**To:** design office
**Subject:** kick-off, centre-pull rim brake

Makers of touring and utility bicycles keep asking us for a centre-pull caliper brake for frames with room for wide tyres and mudguards. We expect to sell 200,000 a year. It goes on lower-priced bicycles, so cost counts for more than looks or the last few grams.

**What it must fit**
- One mounting hole, 6.1 to 6.5 mm, through a round frame tube of 12 to 16 mm. A mudguard bracket up to 3 mm thick shares the fixing.
- Rims 20 to 28 mm wide, with the braking track anywhere from 65 to 90 mm below the mounting hole.
- The bicycle's own cable, which comes down on the centre line and ends in a hanger. The hanger's hook takes a 1.6 mm wire.

**What it must do**
- In hard braking the hanger pulls with 400 N. Each pad must then press the rim with at least 250 N at any reach, and nothing may yield.
- It must open by itself. Bringing the pads to the rim should take 10 to 25 N at the hanger.
- A wheel with a 32 mm tyre must come out and go in without tools, and must not catch on the pads.
- It may be no wider than 125 mm, to clear bags and heels.
- Mass with frame fittings: 270 g at most.
- It lives outdoors in rain, mud and road salt.
- The complete bicycle must pass the ISO 4210 brake tests.

**Who makes it**
We are an ordinary cycle-component maker with machining, casting, forging, press work, welding and heat treatment. Outside firms supply plastics, rubber, extrusions, wire goods, powder metal, fasteners and plating.

---

## What 400 N at the hanger must become

Each arm gets half the cable pull, 200 N upward. The pads must press with 250 N at 90 mm reach, where the leverage is worst. At short reach the pad force is highest, and so is the drag. I take dry friction as 0.5.

## Where the pivots go

| Choice | Option | Result at the brief's limits |
| --- | --- | --- |
| Pivots | Both arms on the mounting bolt | Pad lever 90 mm, so the wire needs 250 × 90 / 200 = 112 mm. With the eye 25 mm up and the wire at 50°, the eyes stand about 83 mm out: 166 mm wide. Out |
| | Two pivots, arms not crossing | Pivots 22 mm below the bolt cut the pad lever to 68 mm. The wire still needs 85 mm, all on one side of the centre: 170 mm wide. Out |
| | Two pivots, arms crossing | Pivots 68 mm apart, each eye 74.5 mm across from its own pivot. **Chosen** |
| Crossing | Two flat arms at different heights | Two lengths of post and pivot bolt, and one arm further from its support. Out |
| | Front arm cranked forward 5.5 mm | Passes the flat rear arm with 1.5 mm clear; both pivots use the same bolt, bush and post. **Chosen** |
| Arms | Forged aluminium | Lighter, but needs 4 × √(650/250) = 6.4 mm just to reach yield, plus forging and trimming. Out on cost |
| | Pressed steel, 4 mm | Heavier, cheap at this volume. **Chosen** |

The wire also pulls each eye sideways, which adds to the lever. On a 28 mm rim, with the shoe at the bottom of its slot, the lever is 71.2 + 28.4 × tan 51.4° = 107 mm, and the pad gets 200 × 107 / 70.3 = 304 N. At the top of the slot on a 20 mm rim it gets 200 × 105 / 41 = 512 N, with 256 N of drag. Both eyes stand level, so the wire loads the pads alike.

## Arms that twist from plate to paddle

Apart from the front arm's crank and a 0.8 mm step at each eye, each arm lies flat from eye to pivot. Its leg then turns a quarter turn into a 21 mm paddle with a 7 mm slot. The leg's neck is 13 mm wide: 304 N × 40 mm / 31 mm³ gives about 390 MPa from pad pressure alone. With drag and twist I estimate 650 MPa, so the arms are C45, pressed soft and then hardened to yield at about 950.

An arm swings 8 to 13° to bring new pads to the rim. The paddles therefore splay 9°, and a pad lands within about 4° of flat. Parallel paddles would put it 8 to 13° out.

## Pivots without rattle

A bare steel pivot would rust and squeak, so a greased bush of tin bronze is pressed into each arm. An M8 × 1 bolt passes through it into a tapped post. The post is screwed up until 0.1 mm of end play is left, and a nut behind the bridge locks bolt and post. The play then doesn't depend on the tolerances of arm, bush and washer.

Drag and wire tilt each arm with about 15 N m. The bolt's head and the thrust washer take this some 13 mm apart, so 1,150 N presses on one side of the head. Spread over half the head's face, it peaks at 2 × 1,150 / 43 = 53 MPa, and more under the corners. Acetal yields at about 65 and would bed in by some 0.025 mm. Hard-drawn tin bronze costs more, but yields at about 300. At the longest reach 590 N also crosses the bolt. With a greased friction of 0.15 the pivot then takes 0.15 × (15,000 + 590 × 4) / 70.3 = 37 N from each pad.

A spring round each post has 2.2 mm wire and 3.4 turns on a 15.6 mm mean diameter. Counting its legs as 0.1 turn, it gives 206,000 × 2.2⁴ / (64 × 15.6 × 3.5) = 1,380 N mm per radian, or 24 per degree. It is wound 22° when open and 40° at full swing with worn pads. There 960 N mm gives 32M/πd³ = 920 MPa.

## Letting the wheel out

The wire's nipples sit in swivelling anchors. The entry slot is 1.5 mm wide for a 1.6 mm strand, so a slack wire stays hooked until it is turned 65° and pressed out. The arms then open until they meet each other. The narrowest gap, at the pads' upper edges at least reach, is 38 mm. A bent tab on each shoe leads the tyre in.

Each anchor is held by a rim rolled over in the eye, at an estimated 177 MPa. If the rim opened, the wire would let go and the brake would be lost. Aluminium 5052 would yield at 193, so the anchors are headed from C10C, which cold working brings to about 300: a margin of 1.7.

## Shoes that hold their setting

A square-necked stud keys holder and guide together and clamps them to the paddle, whose face is hatched. At 5 N m the clamp is 5 / (0.2 × 0.006) = 4,200 N. Even at 0.15 friction that holds 625 N against 256 N of drag. The holder's closed ends stop the rim from dragging the rubber out.

## Materials and processes at 200,000 a year

| Piece | Material | Process | What it asks of the shape |
| --- | --- | --- | --- |
| Arms, bridge | C45, 4 mm, chromed | Blanked, formed or coined, pierced, arms' bores shaved, hardened | One thickness; easy bends; rounded edges |
| Pivot bolts | 23MnB4, class 10.9, chromed | Cold headed, trimmed, thread rolled | Low head, radius under it |
| Mounting bolt, pad studs | 23MnB4, zinc flake or zinc | Cold headed, thread rolled | Flat head, square neck |
| Posts | C10C, zinc | Cold formed, pierced, tapped | No undercuts |
| Mounting spacer | Aluminium 5052 | Cold formed, pierced | Plain sleeve |
| Bushes | Tin bronze CuSn8, hard-drawn | Turned | Lead-ins for arm and bolt |
| Springs | Spring steel, zinc | Coiled left and right hand | Room on the post when wound |
| Wire anchors | C10C, zinc | Headed, slotted, slit, rolled over in the eye | Thin hollow end |
| Wheel guides | DC01, 1.5 mm, chromed | Stamped | Bend radius over one thickness |
| Pad holders | S355, 1 mm, zinc | Progressive die, then crimped | Reliefs at the corners |
| Pads | Filled EPDM | Compression moulded | Grooves open along the pull |
| Seat washers | Sintered steel, zinc | Pressed and sintered | Shallow saddle with flat lands |

Bought: nuts, flat and lock washers, and the straddle wire with its nipples.

## Order of assembly

1. Mounting bolt, spacer, saddles, washer and nut go on the bridge, before the arms cover the bolt's head.
2. At the bench each arm gets its anchor, bush, pivot bolt, thrust washer, post and spring. Bush and washer are greased.
3. The rear arm goes on the bridge first, then the front arm over it. Each spring's hook is drawn over the bridge's edge on the way down, and the pivot nut locks the joint.
4. Pads are crimped into their holders over the studs, and the shoes are bolted on.
5. The wire is hooked in last.

## Check against the brief

| Target | Verdict |
| --- | --- |
| Reach 65 to 90 mm, rims 20 to 28 mm | Met: 65 to 91 mm can be set on every rim |
| Hole, tube and bracket | Met: 45 mm bolt, 2.3 mm past the nut on a 16 mm tube with a 3 mm bracket |
| 250 N per pad | Not shown: 304 N at worst, about 294 after the springs and 257 after an assumed pivot friction of 0.15. Above 0.17 it would be missed, so what friction takes under drag must be measured before release; if it takes more, the arms need a longer lever at the wire |
| Nothing yields | Missed at the bush: its face has about 53 MPa against 300, but it beds in by some 0.01 mm at the edge of the bolt's head. The other pieces to be tested, also under repeated braking, which the sums for arms and anchors leave out |
| 10 to 25 N to reach the rim | Met: 13 to 19 N, worn pads included. To open the brake, each spring still turns its arm outward with 22 × 24 = 530 N mm at the end; whether that also draws the bicycle's cable back is to be tested |
| 32 mm tyre, no tools | Met: 38 mm; the feel of the guides to be tested |
| Width 125 mm | Met: 111 mm over the domed nuts, arms open |
| Mass 270 g | Missed: about 348 g by estimate |
| Rain and salt | To be tested; the pivots have no seals, only plating and grease |
| ISO 4210 | To be tested |
| Low cost | Not costed |

**Weak spots**
- The mass is the price of 4 mm steel arms and bridge. Question to the buyer: as cost comes first, may the brake weigh about 348 g? If not, arms and bridge must be designed anew, as forged aluminium arms of 6.4 mm save only about 55 g and would still miss 270 g.
- The tilted arm bears first on the edge of the bolt's head. At 300 MPa the bronze needs 1,150 / 300 = 4 mm² there, so it should bed in by some 0.01 mm, which adds to the end play. This stays open: either the head's underside is relieved to suit the arm's tilt, or the buyer must say whether such bedding in counts as yielding.
- Drag tips the whole brake with 512 N × 63 mm = 32 N m. The clamped spacer resists 6,700 N × 7.5 mm = 50 N m, but the saddles hold a round tube only by friction. On 16 mm they need 32 / (2 × 6,700 × 0.008) = 0.3, on a thinner tube more. Their grip needs a test, and the mounting bolt's bending if they slip must be worked out before release.

**Open points**
- The arms and bridge in the model that follows stay as they are until the buyer answers on the mass, which must be settled before release.

design.py (build123d, millimetres) builds the pieces and their assembly, and ends with product, the parts list, where each made piece names the folder of its shop programs. Its other words: bodies: what moves as one, the first standing still; joins: how the copies of a body hold; joints: a tree, each at 0 in the pose drawn; holds_by: the pair that keeps a setting, or hand, or load; stops: copies that meet at the end of a range; springs: their two ends; cables: drawn only; order: each copy with the way it comes from, and how far; show: about six seconds of the product at work; stands: false if it is held, hung or bolted down; mounted: what a wall, door or bench holds; part_of: the larger machine; yearly: how many are made in a year; spec: the ratings, loads, sizes and flows of such a product; turn: leaves its place by turning.

FILE: design.py
"""Centre-pull bicycle rim brake. Its own axes: x from the pads to the wire, y across, z to the front, z = 0 on the arms at the pivots."""
from functools import cache
from math import acos, asin, atan2, cos, degrees, hypot, sqrt, tan

from build123d import *


RIM_W = 20  # the narrowest; the slots give a reach of 65 to 90 on rims 20 to 28 wide
PIVOT_Y, MOUNT_X = 34, 22
M6, M8, PITCH, M6_HOLE, M8_HOLE, TIP_CHAMFER = 6, 8, 1, 6.4, 8.4, 0.6
FLAT_HEAD, SQUARE, NECK_R = 10, 6.1, 0.75  # mounting bolt and studs are keyed by a square neck under a flat head
NUT_AF, NUT_HEX_H, NUT_CHAMFER, NUT_H, NYLON_D, NYLON_TOP = 10, 5.2, 0.6, 7, 9.4, 8  # ISO 7040 M6
THIN_AF, THIN_H, THIN_CHAMFER = 13, 4, 0.8  # ISO 4035 M8 x 1
DOME_HEX_H, DOME_D, DOME_H, DOME_THREAD = 4.8, 9.5, 12, 7.2  # DIN 1587 M6
WASHER_D, WASHER_T = 12, 1.6  # ISO 7089 M6
LOCK_BORE, LOCK_T = 6.1, 1.2  # NF E 25-511 M6, drawn pressed flat and without its teeth

# Wire anchors and straddle wire
BARREL_D, BARREL_L, BARREL_EDGE, SLIT_W, SLIT_FLOOR, WIRE_DROP, WIRE_TURN = 13.5, 10, 0.8, 1.8, 0.5, 6.5, 65
SHANK_D, HOLLOW_D, HOLLOW_DEEP, RIM_D, RIM_PROUD, RIM_PLAY = 7.3, 5.4, 3.5, 10, 0.9, 0.1  # the shank and its play in the eye
POCKET_D, POCKET_DEEP, NIPPLE_D, NIPPLE_L = 6.2, 6.2, 6, 5  # the nipple turns in its pocket and unhooks by hand
ENTRY_W = 1.5  # the strand is pressed through this slot, so that a slack wire stays hooked
STRADDLE_D, STUB_L, APEX = 1.6, 6.5, Vector(43, 0, -17)

# Arms, each about its pivot: x, and v outward
PLATE, EDGE_R, BOSS_R, BORE = 4, 1.8, 10.5, 10
EYE_X, EYE_V, EYE_R, EYE_STEP, EYE_HOLE = 18, -74.5, 7.5, 0.8, 7.5  # both eyes stand level, so that the wire loads the pads alike
SEAT_R, STEP_R = BARREL_D / 2 + 0.25, 2  # flat behind the eye for the anchor, and its blend into the arm
EYE_APART = hypot(EYE_X, EYE_V + 2 * PIVOT_Y)  # from the other arm's pivot, whose elbow is the stop for eye or anchor
CRANK_RISE, CRANK_AT, CRANK_WAY, CRANK_R = 5.5, 9, -40, 7.5
# Radius of the elbow, outer edge, inner edge and rise; the rear arm bows round the front arm's crank
FRONT_ARM = (EYE_APART - EYE_R, ((14, -7), (19.5, -15.5), (21.5, -28), (20, -41), (19, -52), (20.5, -63), (22.5, EYE_V)),
             ((13, EYE_V), (10, -63), (7.5, -50), (8, -38), (8.5, -27), (6.5, -18), (0, -10.5)), CRANK_RISE)
REAR_ARM = (EYE_APART - BARREL_D / 2, ((14.5, -7), (20, -15.5), (23, -28), (24.5, -41), (25, -52), (25, -63), (23.5, EYE_V)),
            ((14, EYE_V), (16.5, -62), (15, -50), (12, -38), (10, -27), (7, -18), (0, -10.5)), 0)
LEG_X, LEG_V, LEG_W, NECK_X, NECK_W, TWIST_END = -14, 2.5, 14, -30, 13, -35
SPLAY = 9  # the paddle lies parallel to the rim once the arm has swung about this far, so that flat pads land flat at any reach; both splay alike
PADDLE_X, PADDLE_V, PADDLE_Z, PADDLE_W, SLOT_W = -46, -4.5, -5, 21, 7  # along the splayed paddle
DRAFT = 8  # the paddle leans this much in its die, and its slot is punched across the stroke
STUD_X, SLOT_UP, SLOT_DOWN = -67, 24.5, 3  # the slot runs on under the washer
SLOT_X, SLOT_L, TIP_X = STUD_X + (SLOT_UP - SLOT_DOWN) / 2, SLOT_UP + SLOT_DOWN + M6 + 0.2, -68
HATCH_W, HATCH_H, HATCH_PITCH, HATCH_X, HATCH_COUNT, HATCH_ROWS = 2.2, 3, 2.5, -59, 11, (3.7, 5.4, 7.1)  # coined diamonds, whose ridges bite into the shoe
HATCH_DEEP, HATCH_PEAK = 0.35, 1  # deepest near the front corner, so that they draw from the die
TANG_X, TANG_V, TANG_HOLE, TANG_DEEP = -11, 2.5, 2.4, 2.7  # blind hole for the spring
PADDLE = Plane(Rot(0, 0, -SPLAY) * Plane((0, PADDLE_V, PADDLE_Z), (1, 0, 0), (0, -1, 0)).location)
STROKE = Vector(0, 0, 1).rotate(Axis.X, -DRAFT).rotate(Axis.Z, -SPLAY)
STATIONS = range(LEG_X, PADDLE_X - 1, -2)

# Pivots: the bolt is screwed into its post until the arm has its end play, and a nut locks both to the bridge
FLANGE_D, FLANGE_T, FLANGE_R = 17, 1, 0.4
BUSH_D, BUSH_L, BUSH_BORE, BUSH_LEAD = 10.03, 3.8, 8.23, 0.3  # pressed into the plated arm, the bore closes to 8.17, clear of the plated bolt
HEAD_AF, HEAD_H, HEAD_CROWN, HEAD_R = 13, 2.7, 0.8, 0.4
END_PLAY, PIVOT_L, PIVOT_THREAD = 0.05, 27, 20.5  # play on each face of the arm, gauged with bolt and post pushed together as the nut will draw them
THRUST_D, THRUST_T = 16, 1.6  # ISO 7089 M8
POST_D, POST_L, POST_RECESS, POST_CHAMFER = 12.5, 10.5, 1.5, 0.3  # tapped M8 x 1 under a recess for the thread's run-out
HEAD_Z = FLANGE_T + END_PLAY
BRIDGE_Z = -PLATE - END_PLAY - THRUST_T - POST_L
BACK_Z = BRIDGE_Z - PLATE

# Bridge, and its bolt: M6 for a frame hole of 6.1 to 6.5
ARCH_TOP, END_R, NOTCH_R = 28.5, 10, 2
ARCH_W = 20  # width at the bolt, behind the arms
ARCH_X = ((ARCH_TOP - END_R) ** 2 - PIVOT_Y**2) / (2 * (ARCH_TOP - END_R))
MOUNT_L, MOUNT_THREAD = 45, 29  # long enough for a 16 mm frame tube and a mudguard bracket
MOUNT_HEAD_H, MOUNT_NECK = 2.4, 3.6  # the head, mostly behind the arms, stands proud, as a countersink would weaken the bridge
SPACER_D, SPACER_L, SPACER_CHAMFER = 15, 6.5, 0.3  # between bridge and frame
SEAT_H, SEAT_FLOOR, FRAME_TUBE = 4.5, 2.3, 16  # saddles for a frame tube of 12 to 16

# Return springs
WIRE, COIL_R, COIL_PITCH, FULL_TURNS, BEND_R = 2.2, 7.8, 2.3, 3, 3.3
HOOK_X, HOOK_V, HOOK_L, COIL_LIFT = 3.9, -12, 3.5, 0.05  # the hook bears on the bridge's inner edge
TANG_L, PRELOAD = 2.5, 22  # tang in the arm; degrees wound up when open

# Shoes, about the stud: x along the rim, z toward it
SHEET, FOLD_R, FOLD_RELIEF, HOLDER_L, HOLDER_W, HOLDER_H, FLAP_W, GRIP_LEAN = 1, 1, 0.5, 45, 14, 5.5, 12, 15
PAD_L, PAD_W, PAD_H, PAD_EDGE, GROOVE_W, GROOVE_DEEP, GROOVE_PITCH = 42.8, 10.4, 12, 0.8, 1, 3.5, 14  # a new pad; it is worn out when its grooves are gone
PAD_FOOT, PAD_WAIST = 12.2, 10.6  # dovetail that the holder's sides are crimped onto
GUIDE_T, GUIDE_TAIL, GUIDE_L, CURL_R, CURL = 1.5, 8, 21.5, 2, 100
TAB_L, TAB_W, TAB_R, DART_R, DART_DEEP = 14, 17, 8, 1.2, 1.2
STUD_HEAD_H, STUD_NECK, STUD_L, STUD_THREAD = 1.8, 2.3, 14, 10

ON_FLOOR = (Align.CENTER, Align.CENTER, Align.MIN)
HANGING = (Align.CENTER, Align.CENTER, Align.MAX)


def smooth(u):
    u = min(max(u, 0), 1)
    return u * u * (3 - 2 * u)


def leg_section(x):
    """Plane and width of the leg at x: it turns its front face outward and widens into the paddle."""
    turn = smooth(((x - LEG_X) / (TWIST_END - LEG_X)) ** 1.3)
    narrow, widen = smooth((x - LEG_X) / (NECK_X - LEG_X)), smooth((x - NECK_X) / (PADDLE_X - NECK_X))
    across, along = (way.rotate(Axis.X, -90 * turn).rotate(Axis.Z, -SPLAY * turn) for way in (Vector(0, 1, 0), Vector(1, 0, 0)))
    middle = Vector(x, LEG_V, -PLATE / 2) * (1 - turn) + PADDLE.from_local_coords((x, 0, 0)) * turn
    return Plane(middle, across, along), LEG_W + (NECK_W - LEG_W) * narrow + (PADDLE_W - NECK_W) * widen


def arm_outline(elbow, outer, inner):
    """An arm from the start of its twist to the middle of its eye."""
    with BuildSketch() as outline:
        with BuildLine():
            root = Polyline(*((LEG_X + run, LEG_V + side * LEG_W / 2) for run, side in ((2, -1), (0, -1), (0, 1), (2, 1))))
            stop = CenterArc((0, 0), elbow, 25, -20)
            Spline(root @ 1, (0, BOSS_R), stop @ 0, tangents=((1, 0), stop % 0))
            Spline(stop @ 1, *outer, tangents=(stop % 1, (0, -1)), tangent_scalars=(1, 1))
            Line(outer[-1], inner[0])
            Spline(*inner, root @ 0, tangents=((0, 1), (-1, 0)), tangent_scalars=(1, 1))
        make_face()
    return outline.sketch


def crank_line(size=100):
    """Middle of the front arm's plate, seen along its crank: two bends that meet."""
    radius = CRANK_R + PLATE / 2
    angle = degrees(acos(1 - CRANK_RISE / (2 * radius)))
    with BuildLine() as line:
        low = Line((-size, -PLATE / 2), (CRANK_AT, -PLATE / 2))
        up = JernArc(low @ 1, low % 1, radius, angle)
        over = JernArc(up @ 1, up % 1, radius, -angle)
        Line(over @ 1, over @ 1 + (size, 0))
    return line.wire()


@cache
def arm_pressing(elbow, outer, inner, rise):
    """An arm as it leaves the forming die, without holes."""
    outline, crank = arm_outline(elbow, outer, inner), crank_line()
    diamond = Polygon((HATCH_W / 2, 0), (0, HATCH_H / 2), (-HATCH_W / 2, 0), (0, -HATCH_H / 2))
    tooth = loft([diamond.face(), Vertex(0, HATCH_PEAK, -HATCH_DEEP)])
    with BuildPart() as paddle:
        with BuildSketch(PADDLE):
            with BuildLine():
                tip = CenterArc((TIP_X, 0), PADDLE_W / 2, 90, 180)
                Polyline(tip @ 1, (PADDLE_X, -PADDLE_W / 2), (PADDLE_X, PADDLE_W / 2), tip @ 0)
            make_face()
        extrude(amount=PLATE / 2, both=True)
        fillet([e for e in paddle.edges() if e.center().X < PADDLE_X - 1 and e.length > PLATE + 1], EDGE_R)
        for row, off_centre in enumerate(HATCH_ROWS):
            with Locations(PADDLE), Locations((HATCH_X - row % 2 * HATCH_PITCH / 2, 0, PLATE / 2)), GridLocations(HATCH_PITCH, 2 * off_centre, HATCH_COUNT, 2):
                add(tooth, mode=Mode.SUBTRACT)
    with BuildPart() as eye:
        with Locations((EYE_X, EYE_V, rise + EYE_STEP)):
            Cylinder(EYE_R, PLATE, align=HANGING)
        fillet(eye.edges().filter_by(GeomType.CIRCLE), EDGE_R)
    with BuildPart() as seat:
        with Locations((EYE_X, EYE_V, rise + EYE_STEP - PLATE)):
            Cylinder(SEAT_R + STEP_R, PLATE, align=HANGING)
        fillet(seat.edges().sort_by(Axis.Z)[-1], STEP_R)
    with BuildPart() as body:
        if rise:
            with BuildSketch(Plane.XZ.rotated((0, 0, CRANK_WAY))):
                make_face(crank.offset_2d(PLATE / 2).edges())
            extrude(amount=100, both=True)
            extrude(outline, 2 * PLATE, both=True, mode=Mode.INTERSECT)
        else:
            extrude(outline, PLATE, dir=(0, 0, -1))
        walls = [f for f in body.faces() if abs(f.normal_at().Z) < 0.01 and f.center().X > LEG_X + 0.1 and f.center().Y > EYE_V + 0.1]
        fillet([e for f in walls for e in f.edges() if abs((e % 0.5).Z) < 0.99], EDGE_R)
        add(seat, mode=Mode.SUBTRACT)
        add(eye)
        for plane, width in map(leg_section, STATIONS):
            with BuildSketch(plane):
                RectangleRounded(width, PLATE, EDGE_R)
        loft()
        add(paddle)
    return body.part


def arm(elbow, outer, inner, rise):
    pressing = arm_pressing(elbow, outer, inner, rise)
    with BuildPart() as body:
        add(pressing)
        with BuildSketch(PADDLE):
            with Locations((SLOT_X, 0)):
                SlotOverall(SLOT_L, SLOT_W)
        extrude(amount=2 * PLATE, dir=STROKE.cross(PADDLE.x_dir), both=True, mode=Mode.SUBTRACT)
        Hole(BORE / 2, 2 * PLATE)
        with Locations((EYE_X, EYE_V, rise)):
            Hole(EYE_HOLE / 2, 2 * PLATE)
        with Locations((TANG_X, TANG_V, -PLATE)):
            Cylinder(TANG_HOLE / 2, TANG_DEEP, align=ON_FLOOR, mode=Mode.SUBTRACT)
    return body.part


def make_front_arm():
    return arm(*FRONT_ARM)


def make_rear_arm():
    return mirror(arm(*REAR_ARM), Plane.XZ)


def bridge_outline():
    spread = degrees(atan2(PIVOT_Y, -ARCH_X))
    with BuildSketch() as outline:
        with BuildLine():
            top = CenterArc((ARCH_X, 0), ARCH_TOP - ARCH_X, -spread, 2 * spread)
            under = ThreePointArc((0, -PIVOT_Y), (ARCH_TOP - ARCH_W, 0), (0, PIVOT_Y))
            Line(top @ 0, under @ 0)
            Line(top @ 1, under @ 1)
        make_face()
        with Locations((0, PIVOT_Y), (0, -PIVOT_Y)):
            Circle(END_R)
        fillet(outline.vertices().sort_by(lambda v: abs(v.Y))[:2], NOTCH_R)
    return outline.sketch


def bridge_pressing():
    outline = bridge_outline()
    with BuildPart() as bridge:
        extrude(outline, PLATE, dir=(0, 0, -1))
        fillet(bridge.edges().filter_by(Plane.XY), EDGE_R)
    return bridge.part


def make_bridge():
    pressing = bridge_pressing()
    with BuildPart() as bridge:
        add(pressing)
        with Locations((0, PIVOT_Y), (0, -PIVOT_Y)):
            Hole(M8_HOLE / 2)
        with BuildSketch(), Locations((MOUNT_X, 0)):
            RectangleRounded(M6_HOLE, M6_HOLE, NECK_R)
        extrude(amount=-PLATE, mode=Mode.SUBTRACT)
    return bridge.part


def screw_tip(size, z):
    return [(size / 2, z + TIP_CHAMFER), (size / 2 - TIP_CHAMFER, z), (0, z)]


def square_neck_bolt(head, neck, length):
    with BuildPart() as bolt:
        with BuildSketch(Plane.XZ):
            Polygon((0, head), (FLAT_HEAD / 2, head), (FLAT_HEAD / 2, 0), (M6 / 2, 0), *screw_tip(M6, -length), align=None)
        revolve(axis=Axis.Z)
        with BuildSketch():
            RectangleRounded(SQUARE, SQUARE, NECK_R)
        extrude(amount=-neck)
    return bolt.part


def make_mounting_bolt():
    return square_neck_bolt(MOUNT_HEAD_H, MOUNT_NECK, MOUNT_L)


def make_pivot_bolt():
    corner = HEAD_AF / sqrt(3)
    with BuildPart() as bolt:
        with BuildSketch(Plane.XZ):
            with BuildLine():
                crown = TangentArc((0, HEAD_H), (corner + 0.1, HEAD_H - HEAD_CROWN), tangent=(1, 0))
                face = Polyline(crown @ 1, (corner + 0.1, 0), (M8 / 2 + HEAD_R, 0))
                root = JernArc(face @ 1, face % 1, HEAD_R, 90)
                Polyline(root @ 1, *screw_tip(M8, -PIVOT_L), crown @ 0)
            make_face()
        revolve(axis=Axis.Z)
        with BuildSketch():
            RegularPolygon(corner, 6)
        extrude(amount=PIVOT_L + 1, both=True, mode=Mode.INTERSECT)
    return bolt.part


def make_bush():
    with BuildPart() as bush:
        Cylinder(FLANGE_D / 2, FLANGE_T, align=ON_FLOOR)
        fillet(bush.edges().sort_by(Axis.Z)[-1], FLANGE_R)
        Cylinder(BUSH_D / 2, BUSH_L, align=HANGING)
        chamfer(bush.edges().sort_by(Axis.Z)[0], BUSH_LEAD)
        with Locations((0, 0, FLANGE_T)):
            CounterSinkHole(BUSH_BORE / 2, BUSH_BORE / 2 + BUSH_LEAD, counter_sink_angle=90)
    return bush.part


def make_post():
    with BuildPart() as post:
        Cylinder(POST_D / 2, POST_L, align=ON_FLOOR)
        chamfer(post.edges().filter_by(GeomType.CIRCLE), POST_CHAMFER)
        with Locations((0, 0, POST_L)):
            CounterBoreHole(M8 / 2, M8_HOLE / 2, POST_RECESS)
    return post.part


def make_spacer():
    with BuildPart() as spacer:
        Cylinder(SPACER_D / 2, SPACER_L, align=ON_FLOOR)
        chamfer(spacer.edges().filter_by(GeomType.CIRCLE), SPACER_CHAMFER)
        Hole(M6_HOLE / 2)
    return spacer.part


def make_seat_washer():
    with BuildPart() as seat:
        Cylinder(SPACER_D / 2, SEAT_H, align=ON_FLOOR)
        with Locations((0, 0, SEAT_FLOOR + FRAME_TUBE / 2)):
            Cylinder(FRAME_TUBE / 2, 2 * SPACER_D, rotation=(90, 0, 0), mode=Mode.SUBTRACT)
        Hole(M6_HOLE / 2)
    return seat.part


@cache
def spring_path():
    """Centre line of the right-hand spring: its coil, then from each end a leg, a bend and a tip (hook over the bridge, tang in the arm)."""
    legs = [sqrt(x * x + v * v - COIL_R**2) for x, v in ((HOOK_X, HOOK_V), (TANG_X, TANG_V))]
    start = degrees(atan2(HOOK_V, HOOK_X) + atan2(legs[0], COIL_R))
    end = degrees(atan2(TANG_V, TANG_X) - atan2(legs[1], COIL_R)) + 360 * FULL_TURNS
    coil = Location((0, 0, BRIDGE_Z + COIL_LIFT + WIRE / 2), (0, 0, start)) * Helix(COIL_PITCH, COIL_PITCH * (end - start) / 360, COIL_R)
    ends = []
    for root, up, leg, tip in zip((coil @ 0, coil @ 1), (Vector(0, 0, -1), Vector(0, 0, 1)), legs, (HOOK_L, TANG_L)):
        knee = root + up.cross(root).normalized() * leg
        ends.append(Wire(FilletPolyline(root, knee, knee + up * (BEND_R + tip), radius=BEND_R).edges()))
    return coil, *ends


def make_right_spring():
    paths = spring_path()
    with BuildPart() as spring:
        for path in paths:
            with BuildSketch(Plane(path @ 0, (0, 0, 1), Vector(0, 0, 1).cross(path @ 0))):
                Circle(WIRE / 2)
            sweep(path=path, is_frenet=path is paths[0])
    return spring.part


def make_left_spring():
    return mirror(make_right_spring(), Plane.XZ)


def anchor(end):
    """A wire anchor whose hollow end has this profile. The nipple goes in from behind, and its wire turns into the slit."""
    with BuildPart() as body:
        Cylinder(BARREL_D / 2, BARREL_L, align=HANGING)
        fillet(body.edges().sort_by(Axis.Z)[0], BARREL_EDGE)
        with BuildSketch(Plane.XZ):
            add(end)
        revolve(axis=Axis.Z)
        with Locations((SLIT_FLOOR, 0, -WIRE_DROP)):
            Box(BARREL_D, BARREL_D + 1, SLIT_W, align=(Align.MIN, Align.CENTER, Align.CENTER), mode=Mode.SUBTRACT)
        with Locations((0, 0, -BARREL_L)):
            Box(BARREL_D + 1, ENTRY_W, BARREL_L - WIRE_DROP, align=ON_FLOOR, mode=Mode.SUBTRACT)
            Cylinder(POCKET_D / 2, POCKET_DEEP, align=ON_FLOOR, mode=Mode.SUBTRACT)
    return body.part


def rivet_end(*lip):
    floor = PLATE - HOLLOW_DEEP
    return Polygon((0, 0), (SHANK_D / 2, 0), *lip, (HOLLOW_D / 2, floor + 1), (0, floor), align=None)


def make_anchor():
    """The hollow end is rolled over onto the eye, loosely, so that the anchor swivels."""
    flare = [(d / 2, PLATE + RIM_PLAY) for d in (SHANK_D, RIM_D)]
    end = rivet_end(*flare, (RIM_D / 2, PLATE + RIM_PROUD), (HOLLOW_D / 2 + 0.8, PLATE + RIM_PROUD), (HOLLOW_D / 2, PLATE - 0.5))
    return anchor(fillet(end.vertices().group_by(Axis.Y)[-1], 0.7))


def holder(lean):
    """A pad holder whose sides lean inward by this angle."""
    outer_r, flat_l, flat_w = FOLD_R + SHEET, HOLDER_L - 2 * (FOLD_R + SHEET), HOLDER_W - 2 * (FOLD_R + SHEET)
    with BuildPart() as channel:
        Box(flat_l, flat_w, SHEET, align=ON_FLOOR)
        for plane, flat, along, angle in ((Plane.YZ, flat_w, flat_l, 90 + lean), (Plane.XZ, flat_l, flat_w, 90)):
            with BuildSketch(plane):
                with BuildLine():
                    fold = JernArc((flat / 2, SHEET / 2), (1, 0), FOLD_R + SHEET / 2, angle)
                    Line(fold @ 1, fold @ 1 + (fold % 1) * (HOLDER_H - outer_r))
                trace(line_width=SHEET)
                mirror(about=Plane.YZ)
            extrude(amount=along / 2 - FOLD_RELIEF, both=True)
        with Locations((0, 0, outer_r)), GridLocations(HOLDER_L - SHEET, 0, 2, 1):
            Box(SHEET, FLAP_W, HOLDER_H - outer_r, align=ON_FLOOR)
        with BuildSketch():
            RectangleRounded(M6_HOLE, M6_HOLE, NECK_R)
        extrude(amount=SHEET, mode=Mode.SUBTRACT)
    return channel.part


def make_holder():
    return holder(GRIP_LEAN)


def make_pad():
    side = [(PAD_FOOT / 2, 0), (PAD_WAIST / 2, HOLDER_H - SHEET), (PAD_W / 2, PAD_H)]
    with BuildPart() as pad:
        with BuildSketch(Plane.YZ):
            Polygon(*side, *((-y, z) for y, z in reversed(side)), align=None)
        extrude(amount=PAD_L / 2, both=True)
        fillet(pad.edges().group_by(Axis.Z)[0], FOLD_R)
        fillet(pad.edges().group_by(Axis.Z)[-1], PAD_EDGE)
        with Locations((0, 0, PAD_H)), GridLocations(GROOVE_PITCH, 0, 2, 1):
            Box(GROOVE_W, HOLDER_W, GROOVE_DEEP, align=HANGING, mode=Mode.SUBTRACT)
        Cylinder(FLAT_HEAD / 2 + 0.1, STUD_HEAD_H, align=ON_FLOOR, mode=Mode.SUBTRACT)
    return pad.part

def guide_former(grow, over=0):
    """All that lies inside a wheel guide's bend, up to this far into the strip, and with its dart; both ends run on by over."""
    crest = Location((GUIDE_L, 0, -CURL_R), (0, CURL / 2, 0)) * Pos(0, 0, CURL_R + GUIDE_T)
    with BuildPart() as former:
        with BuildSketch(Plane.XZ):
            with BuildLine():
                stem = Line((-GUIDE_TAIL - over, grow), (GUIDE_L, grow))
                curl = JernArc(stem @ 1, stem % 1, CURL_R + grow, -CURL)
                tab = Line(curl @ 1, curl @ 1 + (curl % 1) * (TAB_L + over))
                Polyline(tab @ 1, (-GUIDE_TAIL - over, -2 * TAB_L - over), stem @ 0)
            make_face()
        extrude(amount=TAB_W, both=True)
        with Locations(crest * Pos(0, 0, DART_R - DART_DEEP)):
            Cylinder(DART_R + GUIDE_T - grow, 2 * TAB_L, rotation=(0, 90, 0), mode=Mode.SUBTRACT)
    return former.part

def make_guide():
    """A strip whose rounded tab is bent outward, with a stiffening dart in the bend."""
    outside, inside = guide_former(GUIDE_T, 2), guide_former(0, 2)
    tab = Plane(Location((GUIDE_L, 0, -CURL_R), (0, CURL, 0)))
    with BuildPart() as guide:
        with BuildSketch():
            with Locations((-GUIDE_TAIL, 0)):
                SlotOverall(GUIDE_TAIL + GUIDE_L + HOLDER_W, HOLDER_W, align=(Align.MIN, Align.CENTER))
        extrude(amount=2 * GUIDE_T + CURL_R, both=True)
        with BuildSketch(tab) as blade:
            Rectangle(TAB_L, TAB_W, align=(Align.MIN, Align.CENTER))
            fillet(blade.vertices().group_by(Axis.X)[-1], TAB_R)
            fillet(blade.vertices().group_by(Axis.X)[0], (TAB_W - HOLDER_W) / 2 - 0.1)
        extrude(amount=CURL_R + 2 * GUIDE_T)
        add(outside, mode=Mode.INTERSECT)
        add(inside, mode=Mode.SUBTRACT)
        with BuildSketch():
            RectangleRounded(M6_HOLE, M6_HOLE, NECK_R)
        extrude(amount=GUIDE_T, mode=Mode.SUBTRACT)
    return guide.part


def make_stud():
    return square_neck_bolt(STUD_HEAD_H, STUD_NECK, STUD_L)


def hexagon(flats, height, edge):
    with BuildPart() as block:
        Cylinder(flats / sqrt(3) + 0.01, height, align=ON_FLOOR)
        chamfer(block.edges().filter_by(GeomType.CIRCLE), edge)
        with BuildSketch():
            RegularPolygon(flats / 2, 6, major_radius=False)
        extrude(amount=height, mode=Mode.INTERSECT)
    return block.part


def make_nut():
    block = hexagon(NUT_AF, NUT_HEX_H, NUT_CHAMFER)
    with BuildPart() as nut:
        add(block)
        with Locations((0, 0, NUT_HEX_H)):
            Cone(NYLON_D / 2, NYLON_TOP / 2, NUT_H - NUT_HEX_H, align=ON_FLOOR)
        Hole(M6 / 2)
    return nut.part


def make_pivot_nut():
    block = hexagon(THIN_AF, THIN_H, THIN_CHAMFER)
    with BuildPart() as nut:
        add(block)
        Hole(M8 / 2)
    return nut.part


def make_dome_nut():
    block = hexagon(NUT_AF, DOME_HEX_H, NUT_CHAMFER)
    with BuildPart() as nut:
        with BuildSketch(Plane.XZ) as cap:
            Rectangle(DOME_D / 2, DOME_H, align=Align.MIN)
            fillet(cap.vertices().sort_by(lambda v: v.X + v.Y)[-1], DOME_D / 2 - 0.01)
        revolve(axis=Axis.Z)
        add(block)
        Cylinder(M6 / 2, DOME_THREAD, align=ON_FLOOR, mode=Mode.SUBTRACT)
    return nut.part


def ring(bore, outside, thickness):
    with BuildPart() as body:
        Cylinder(outside / 2, thickness, align=ON_FLOOR)
        Hole(bore / 2)
    return body.part


def make_washer():
    return ring(M6_HOLE, WASHER_D, WASHER_T)


def make_lock_washer():
    return ring(LOCK_BORE, WASHER_D, LOCK_T)


def make_thrust_washer():
    return ring(M8_HOLE, THRUST_D, THRUST_T)


def make_nipple():
    """One end of the straddle wire: its nipple, and the length that lies in the anchor's slit."""
    with BuildPart() as nipple:
        Cylinder(NIPPLE_D / 2, NIPPLE_L)
        fillet(nipple.edges().filter_by(GeomType.CIRCLE), 0.5)
        Cylinder(STRADDLE_D / 2, STUB_L, rotation=(0, 90, 0), align=ON_FLOOR)
    return nipple.part


SIDES = (1, -1)  # the front arm turns on the +y pivot
SEAT = PADDLE.from_local_coords((STUD_X, 0, PLATE / 2))  # of a shoe on its arm

TOE = Vector(MOUNT_X - M6 / 2 + TIP_CHAMFER, 0, BRIDGE_Z - MOUNT_L)
HEEL = PADDLE.from_local_coords((STUD_X - FLAP_W / 2, -HOLDER_L / 2, PLATE / 2 + GUIDE_T + HOLDER_H))
TILT = Rot(0, degrees(atan2(TOE.Z - HEEL.Z, TOE.X - HEEL.X)), 0)
POSE = Pos(0, 0, -(TILT * Pos(TOE)).position.Z) * TILT

PIVOTS = [POSE * Pos(0, side * PIVOT_Y, 0) for side in SIDES]
SHOES = [at * Pos(SEAT.X, side * SEAT.Y, SEAT.Z) * Rot(0, 0, -side * SPLAY) * Plane((0, 0, 0), (0, 0, 1), (0, -side, 0)).location for at, side in zip(PIVOTS, SIDES)]
EYES = [Vector(EYE_X, side * (PIVOT_Y + EYE_V), rise + EYE_STEP - PLATE) for side, rise in zip(SIDES, (CRANK_RISE, 0))]
ANCHORS = [POSE * Pos(eye) * Rot(0, 0, degrees(atan2(APEX.Y - eye.Y, APEX.X - eye.X))) for eye in EYES]
MOUNT = POSE * Pos(MOUNT_X, 0, BACK_Z)
FLIP = Rot(180, 0, 0)
SEATS_END = -SPACER_L - 2 * SEAT_H  # off the bicycle the two saddles meet

if __name__ == "__main__":
    bush, pivot_bolt, thrust_washer, post, pivot_nut = make_bush(), make_pivot_bolt(), make_thrust_washer(), make_post(), make_pivot_nut()
    guide, pad_holder, pad, stud, lock_washer, dome_nut = make_guide(), make_holder(), make_pad(), make_stud(), make_lock_washer(), make_dome_nut()
    wire_anchor, nipple, seat = make_anchor(), make_nipple(), make_seat_washer()
    assembly = Compound(children=[
        POSE * Pos(0, 0, BRIDGE_Z) * make_bridge(),  # Bridge-1
        MOUNT * Pos(0, 0, PLATE) * make_mounting_bolt(),  # Mounting bolt-1
        PIVOTS[0] * make_front_arm(),  # Front arm-1
        PIVOTS[1] * make_rear_arm(),  # Rear arm-1
        PIVOTS[0] * make_right_spring(),  # Right-hand spring-1
        PIVOTS[1] * make_left_spring(),  # Left-hand spring-1
        *[at * bush for at in PIVOTS],  # Bush
        *[at * Pos(0, 0, HEAD_Z) * Rot(0, 0, 10) * pivot_bolt for at in PIVOTS],  # Pivot bolt
        *[at * Pos(0, 0, BRIDGE_Z + POST_L) * thrust_washer for at in PIVOTS],  # Thrust washer
        *[at * Pos(0, 0, BRIDGE_Z) * post for at in PIVOTS],  # Post
        *[at * Pos(0, 0, BACK_Z) * FLIP * Rot(0, 0, 30) * pivot_nut for at in PIVOTS],  # Pivot nut
        *[at * Rot(0, 0, -side * WIRE_TURN) * wire_anchor for at, side in zip(ANCHORS, SIDES)],  # Wire anchor
        *[at * Pos(0, 0, -WIRE_DROP) * nipple for at in ANCHORS],  # Wire nipple
        *[at * guide for at in SHOES],  # Wheel guide
        *[at * Pos(0, 0, GUIDE_T) * pad_holder for at in SHOES],  # Pad holder
        *[at * Pos(0, 0, GUIDE_T + SHEET) * pad for at in SHOES],  # Pad
        *[at * Pos(0, 0, GUIDE_T + SHEET) * stud for at in SHOES],  # Pad stud
        *[at * Pos(0, 0, -PLATE) * FLIP * lock_washer for at in SHOES],  # Lock washer
        *[at * Pos(0, 0, -PLATE - LOCK_T) * FLIP * dome_nut for at in SHOES],  # Dome nut
        MOUNT * FLIP * make_spacer(),  # Mounting spacer-1
        MOUNT * Pos(0, 0, -SPACER_L) * FLIP * seat,  # Seat washer-1
        MOUNT * Pos(0, 0, SEATS_END) * seat,  # Seat washer-2
        MOUNT * Pos(0, 0, SEATS_END) * FLIP * make_washer(),  # Washer-1
        MOUNT * Pos(0, 0, SEATS_END - WASHER_T) * FLIP * make_nut(),  # Nut-1
    ])


def point(place, *xyz):
    return list((place * Pos(*xyz)).position)


def way(place, *xyz):
    return list((place * Pos(*xyz)).position - place.position)


def both(*pieces):
    return [f"{piece}-{n}" for piece in pieces for n in (1, 2)]


def made(folder, material, finish, **more):
    return {"folder": folder, "material": material, "finish": finish, **more}


def thread(size, start, length, male=True):
    return [{"male": male, "d": size, "pitch": PITCH, "from": [0, 0, start + length], "to": [0, 0, start]}]


def swing(stud, wear=0):
    """Degrees that an arm swings until its pad lies on the narrowest rim, with the stud at this x of the paddle."""
    inward = PLATE / 2 + GUIDE_T + SHEET + PAD_H - wear - PADDLE_V
    return round(SPLAY + degrees(asin((PIVOT_Y - RIM_W / 2) / hypot(stud, inward)) - atan2(inward, -stud)), 1)


ON_RIM, FULL_SWING = swing(STUD_X), swing(STUD_X + SLOT_UP, GROOVE_DEEP)
CABLE_PULL, FRICTION = 400, 0.5  # newtons in hard braking; dry rubber on the rim

# With the pads on the rim: each half wire's angle to the cable, degrees that an anchor has turned in its eye, newtons in the wire and on a pad
LEVER, HALF_WIRE = Vector(EYE_X, EYE_V).rotate(Axis.Z, ON_RIM), hypot(APEX.X - EYE_X, EYES[0].Y)
SLACK, TAUT = (asin((-v - PIVOT_Y) / HALF_WIRE) for v in (EYE_V, LEVER.Y))
SWIVEL, TENSION = degrees(SLACK - TAUT) + ON_RIM, CABLE_PULL / 2 / cos(TAUT)
PAD_FORCE = CABLE_PULL / 2 * (LEVER.X * tan(TAUT) - LEVER.Y) / -STUD_X

FRONT, BACK = way(POSE, 0, 0, 1), way(POSE, 0, 0, -1)
ARMS, SPRINGS = ("Front arm", "Rear arm"), ("Right-hand spring-1", "Left-hand spring-1")
SHOE = ("Wheel guide", "Pad holder", "Pad", "Pad stud", "Lock washer", "Dome nut")
SPRING_HOOK, SPRING_TANG = (end @ 1 for end in spring_path()[1:])
APPLY = {"move": {"Front arm swing": ON_RIM, "Rear arm swing": ON_RIM, "Anchor 1 swivel": SWIVEL, "Anchor 2 swivel": SWIVEL}, "seconds": 1.5}
RELEASE = {"move": dict.fromkeys(APPLY["move"], 0), "seconds": 1.5}
PLATE_STEEL = "steel C45"  # soft-annealed strip, pressed cold and then hardened

product = {
    "name": "Centre-pull bicycle rim brake",
    "yearly": 200000,
    "part_of": "bicycle",
    "stands": False,
    "mounted": ["Mounting bolt-1"],  # the frame's tube is clamped on it between the seat washers
    "pieces": {
        "Bridge": made("bridge", PLATE_STEEL, "chrome"),
        "Front arm": made("front_arm", PLATE_STEEL, "chrome"),
        "Rear arm": made("rear_arm", PLATE_STEEL, "chrome"),
        "Mounting bolt": made("mounting_bolt", "bolt steel 23MnB4", "blackened steel", threads=thread(M6, -MOUNT_L, MOUNT_THREAD)),  # black zinc flake
        "Pivot bolt": made("pivot_bolt", "bolt steel 23MnB4", "chrome", threads=thread(M8, -PIVOT_L, PIVOT_THREAD)),
        "Bush": made("bush", "tin bronze CuSn8", "bronze"),  # greased
        "Post": made("post", "cold-heading steel C10C", "zinc steel", threads=thread(M8, 0, POST_L - POST_RECESS, male=False)),
        "Mounting spacer": made("spacer", "aluminium 5052-H32", "aluminium"),
        "Seat washer": made("seat_washer", "sintered steel", "zinc steel"),
        "Right-hand spring": made("right_spring", "spring steel", "zinc steel"),
        "Left-hand spring": made("left_spring", "spring steel", "zinc steel"),
        "Wire anchor": made("wire_anchor", "cold-heading steel C10C", "zinc steel", set=True),
        "Wheel guide": made("wheel_guide", "steel DC01", "chrome"),
        "Pad holder": made("pad_holder", "structural steel S355", "zinc steel", set=True),
        "Pad": made("pad", "rubber EPDM", "black rubber"),  # a hard compound, filled with carbon black
        "Pad stud": made("pad_stud", "bolt steel 23MnB4", "zinc steel", threads=thread(M6, -STUD_L, STUD_THREAD)),
        "Nut": {"bought": "ISO7040 M6"},
        "Dome nut": {"bought": "DIN1587 M6", "finish": "chrome"},
        "Washer": {"bought": "ISO7089 M6"},
        "Lock washer": {"bought": "toothed conical lock washer M6, NF E 25-511 Z, 6.1 x 12 x 1.2, zinc plated", "material": "spring steel", "finish": "zinc steel", "grams": 0.8},
        "Pivot nut": {"bought": "ISO4035 M8x1"},
        "Thrust washer": {"bought": "ISO7089 M8", "material": "stainless steel 304", "finish": "stainless steel"},
        "Wire nipple": {"bought": "barrel nipple 6 x 5, cast on the end of a 1.6 mm straddle wire", "material": "zinc", "finish": "zinc", "grams": 1},  # one wire is bought, with both nipples on it
    },
    "bodies": {
        "bridge": ["Bridge-1"],
        **{name: [f"{name}-1", f"Bush-{n}"] for n, name in enumerate(ARMS, 1)},
        **{f"Shoe {n}": [f"{piece}-{n}" for piece in SHOE] for n in (1, 2)},
        **{f"Anchor {n}": [f"Wire anchor-{n}", f"Wire nipple-{n}"] for n in (1, 2)},
    },
    "joins": [
        *([f"Bush-{n}", f"{name}-1", "press"] for n, name in enumerate(ARMS, 1)),
        *([f"Pad-{n}", f"Pad holder-{n}", "crimp"] for n in (1, 2)),  # the holder's sides are closed onto the dovetail once the pad is in
    ],
    "joints": [
        # The wire lifts both arms at once, and the rim ends their swing: this range is for worn pads at the least reach
        *({"name": f"{name} swing", "type": "hinge", "on": "bridge", "moves": name, "at": point(at, 0, 0, 0), "axis": axis, "range": [0, FULL_SWING]}
          for name, at, axis in zip(ARMS, PIVOTS, (FRONT, BACK))),
        # An anchor is free in its eye, but the wire keeps it pointing at the hanger
        *({"name": f"Anchor {n} swivel", "type": "hinge", "on": name, "moves": f"Anchor {n}", "at": point(at, 0, 0, 0), "axis": axis}
          for n, name, at, axis in zip((1, 2), ARMS, ANCHORS, (BACK, FRONT))),
        # With its nut slack a shoe also turns on its stud, to follow the rim
        *({"name": f"Shoe {n} reach", "type": "slide", "on": name, "moves": f"Shoe {n}", "at": point(at, 0, 0, 0), "axis": way(at, 0, -side, 0), "range": [-SLOT_DOWN, SLOT_UP],
           "holds_by": [f"Wheel guide-{n}", f"{name}-1"]} for n, name, at, side in zip((1, 2), ARMS, SHOES, SIDES)),
    ],
    "stops": [
        {"joint": "Front arm swing", "at": 0, "between": ["Wire anchor-1", "Rear arm-1"]},
        {"joint": "Rear arm swing", "at": 0, "between": ["Rear arm-1", "Front arm-1"]},
        *({"joint": f"Shoe {n} reach", "at": end, "between": [f"Pad stud-{n}", f"{name}-1"]} for n, name in enumerate(ARMS, 1) for end in (-SLOT_DOWN, SLOT_UP)),
    ],
    "springs": [
        {"copy": copy, "from": ["bridge", point(at, SPRING_HOOK.X, side * SPRING_HOOK.Y, SPRING_HOOK.Z)], "to": [name, point(at, SPRING_TANG.X, side * SPRING_TANG.Y, SPRING_TANG.Z)]}
        for copy, name, at, side in zip(SPRINGS, ARMS, PIVOTS, SIDES)
    ],
    "cables": [{"d": STRADDLE_D, "finish": "steel", "through": [
        ["Anchor 1", point(ANCHORS[0], STUB_L, 0, -WIRE_DROP), way(ANCHORS[0], 1, 0, 0)],
        ["Anchor 1", point(POSE, *APEX), way(POSE, 0, 1, 0)],
        ["Anchor 2", point(ANCHORS[1], STUB_L, 0, -WIRE_DROP), way(ANCHORS[1], -1, 0, 0)],
    ]}],
    "order": [
        {"put": ["Bridge-1"]},
        {"put": ["Mounting bolt-1"], "from": FRONT, "travel": 45},
        *({"put": [copy], "from": BACK, "travel": 45} for copy in ("Mounting spacer-1", *both("Seat washer"), "Washer-1", "Nut-1")),
        # Each pivot is built up on its bolt and given its end play at the bench; the spring's hook is drawn back over the bridge's edge as the arm goes down
        *(step for n, name, spring in zip((2, 1), ARMS[::-1], SPRINGS[::-1]) for step in (
            {"group": name, "steps": [
                {"put": [f"{name}-1"]},
                *({"put": [f"{piece}-{n}"], "from": side, "travel": 30}
                  for piece, side in (("Wire anchor", BACK), ("Bush", FRONT), ("Pivot bolt", FRONT), ("Thrust washer", BACK), ("Post", BACK))),
                {"put": [spring], "from": BACK, "travel": 30}]},
            {"put": [f"@{name}"], "from": FRONT, "travel": 30},
            {"put": [f"Pivot nut-{n}"], "from": BACK, "travel": 10})),
        *(step for n, at in enumerate(SHOES, 1) for step in (
            {"group": f"Shoe {n}", "steps": [
                {"put": [f"Pad-{n}"]},
                *({"put": [f"{piece}-{n}"], "from": way(at, 0, 0, -1), "travel": 22} for piece in ("Pad stud", "Pad holder", "Wheel guide"))]},
            {"put": [f"@Shoe {n}"], "from": way(at, 0, 0, 1), "travel": 20},
            *({"put": [f"{piece}-{n}"], "from": way(at, 0, 0, -1), "travel": 15} for piece in ("Lock washer", "Dome nut")))),
        *({"put": [f"Wire nipple-{n}"], "turn": {"at": point(at, 0, 0, 0), "axis": axis, "angle": WIRE_TURN}, "from": BACK, "travel": 10} for n, at, axis in zip((1, 2), ANCHORS, (BACK, FRONT))),
    ],
    "show": [APPLY, RELEASE, APPLY, RELEASE],
    "spec": {
        "grams": 270,
        "mates": [["Mounting bolt-1", "M6"]],
        # The rim presses each pad outward and drags it toward the frame while the wire holds the arm: these act together
        "loads": [
            *({"on": f"Pad-{n}", "newtons": round(PAD_FORCE * hypot(1, FRICTION)), "way": way(at, -FRICTION, 0, -1)} for n, at in enumerate(SHOES, 1)),
            *({"on": f"Wire anchor-{n}", "newtons": round(TENSION), "way": way(at, 1, 0, 0)} for n, at in enumerate(ANCHORS, 1)),
        ],
    },
}
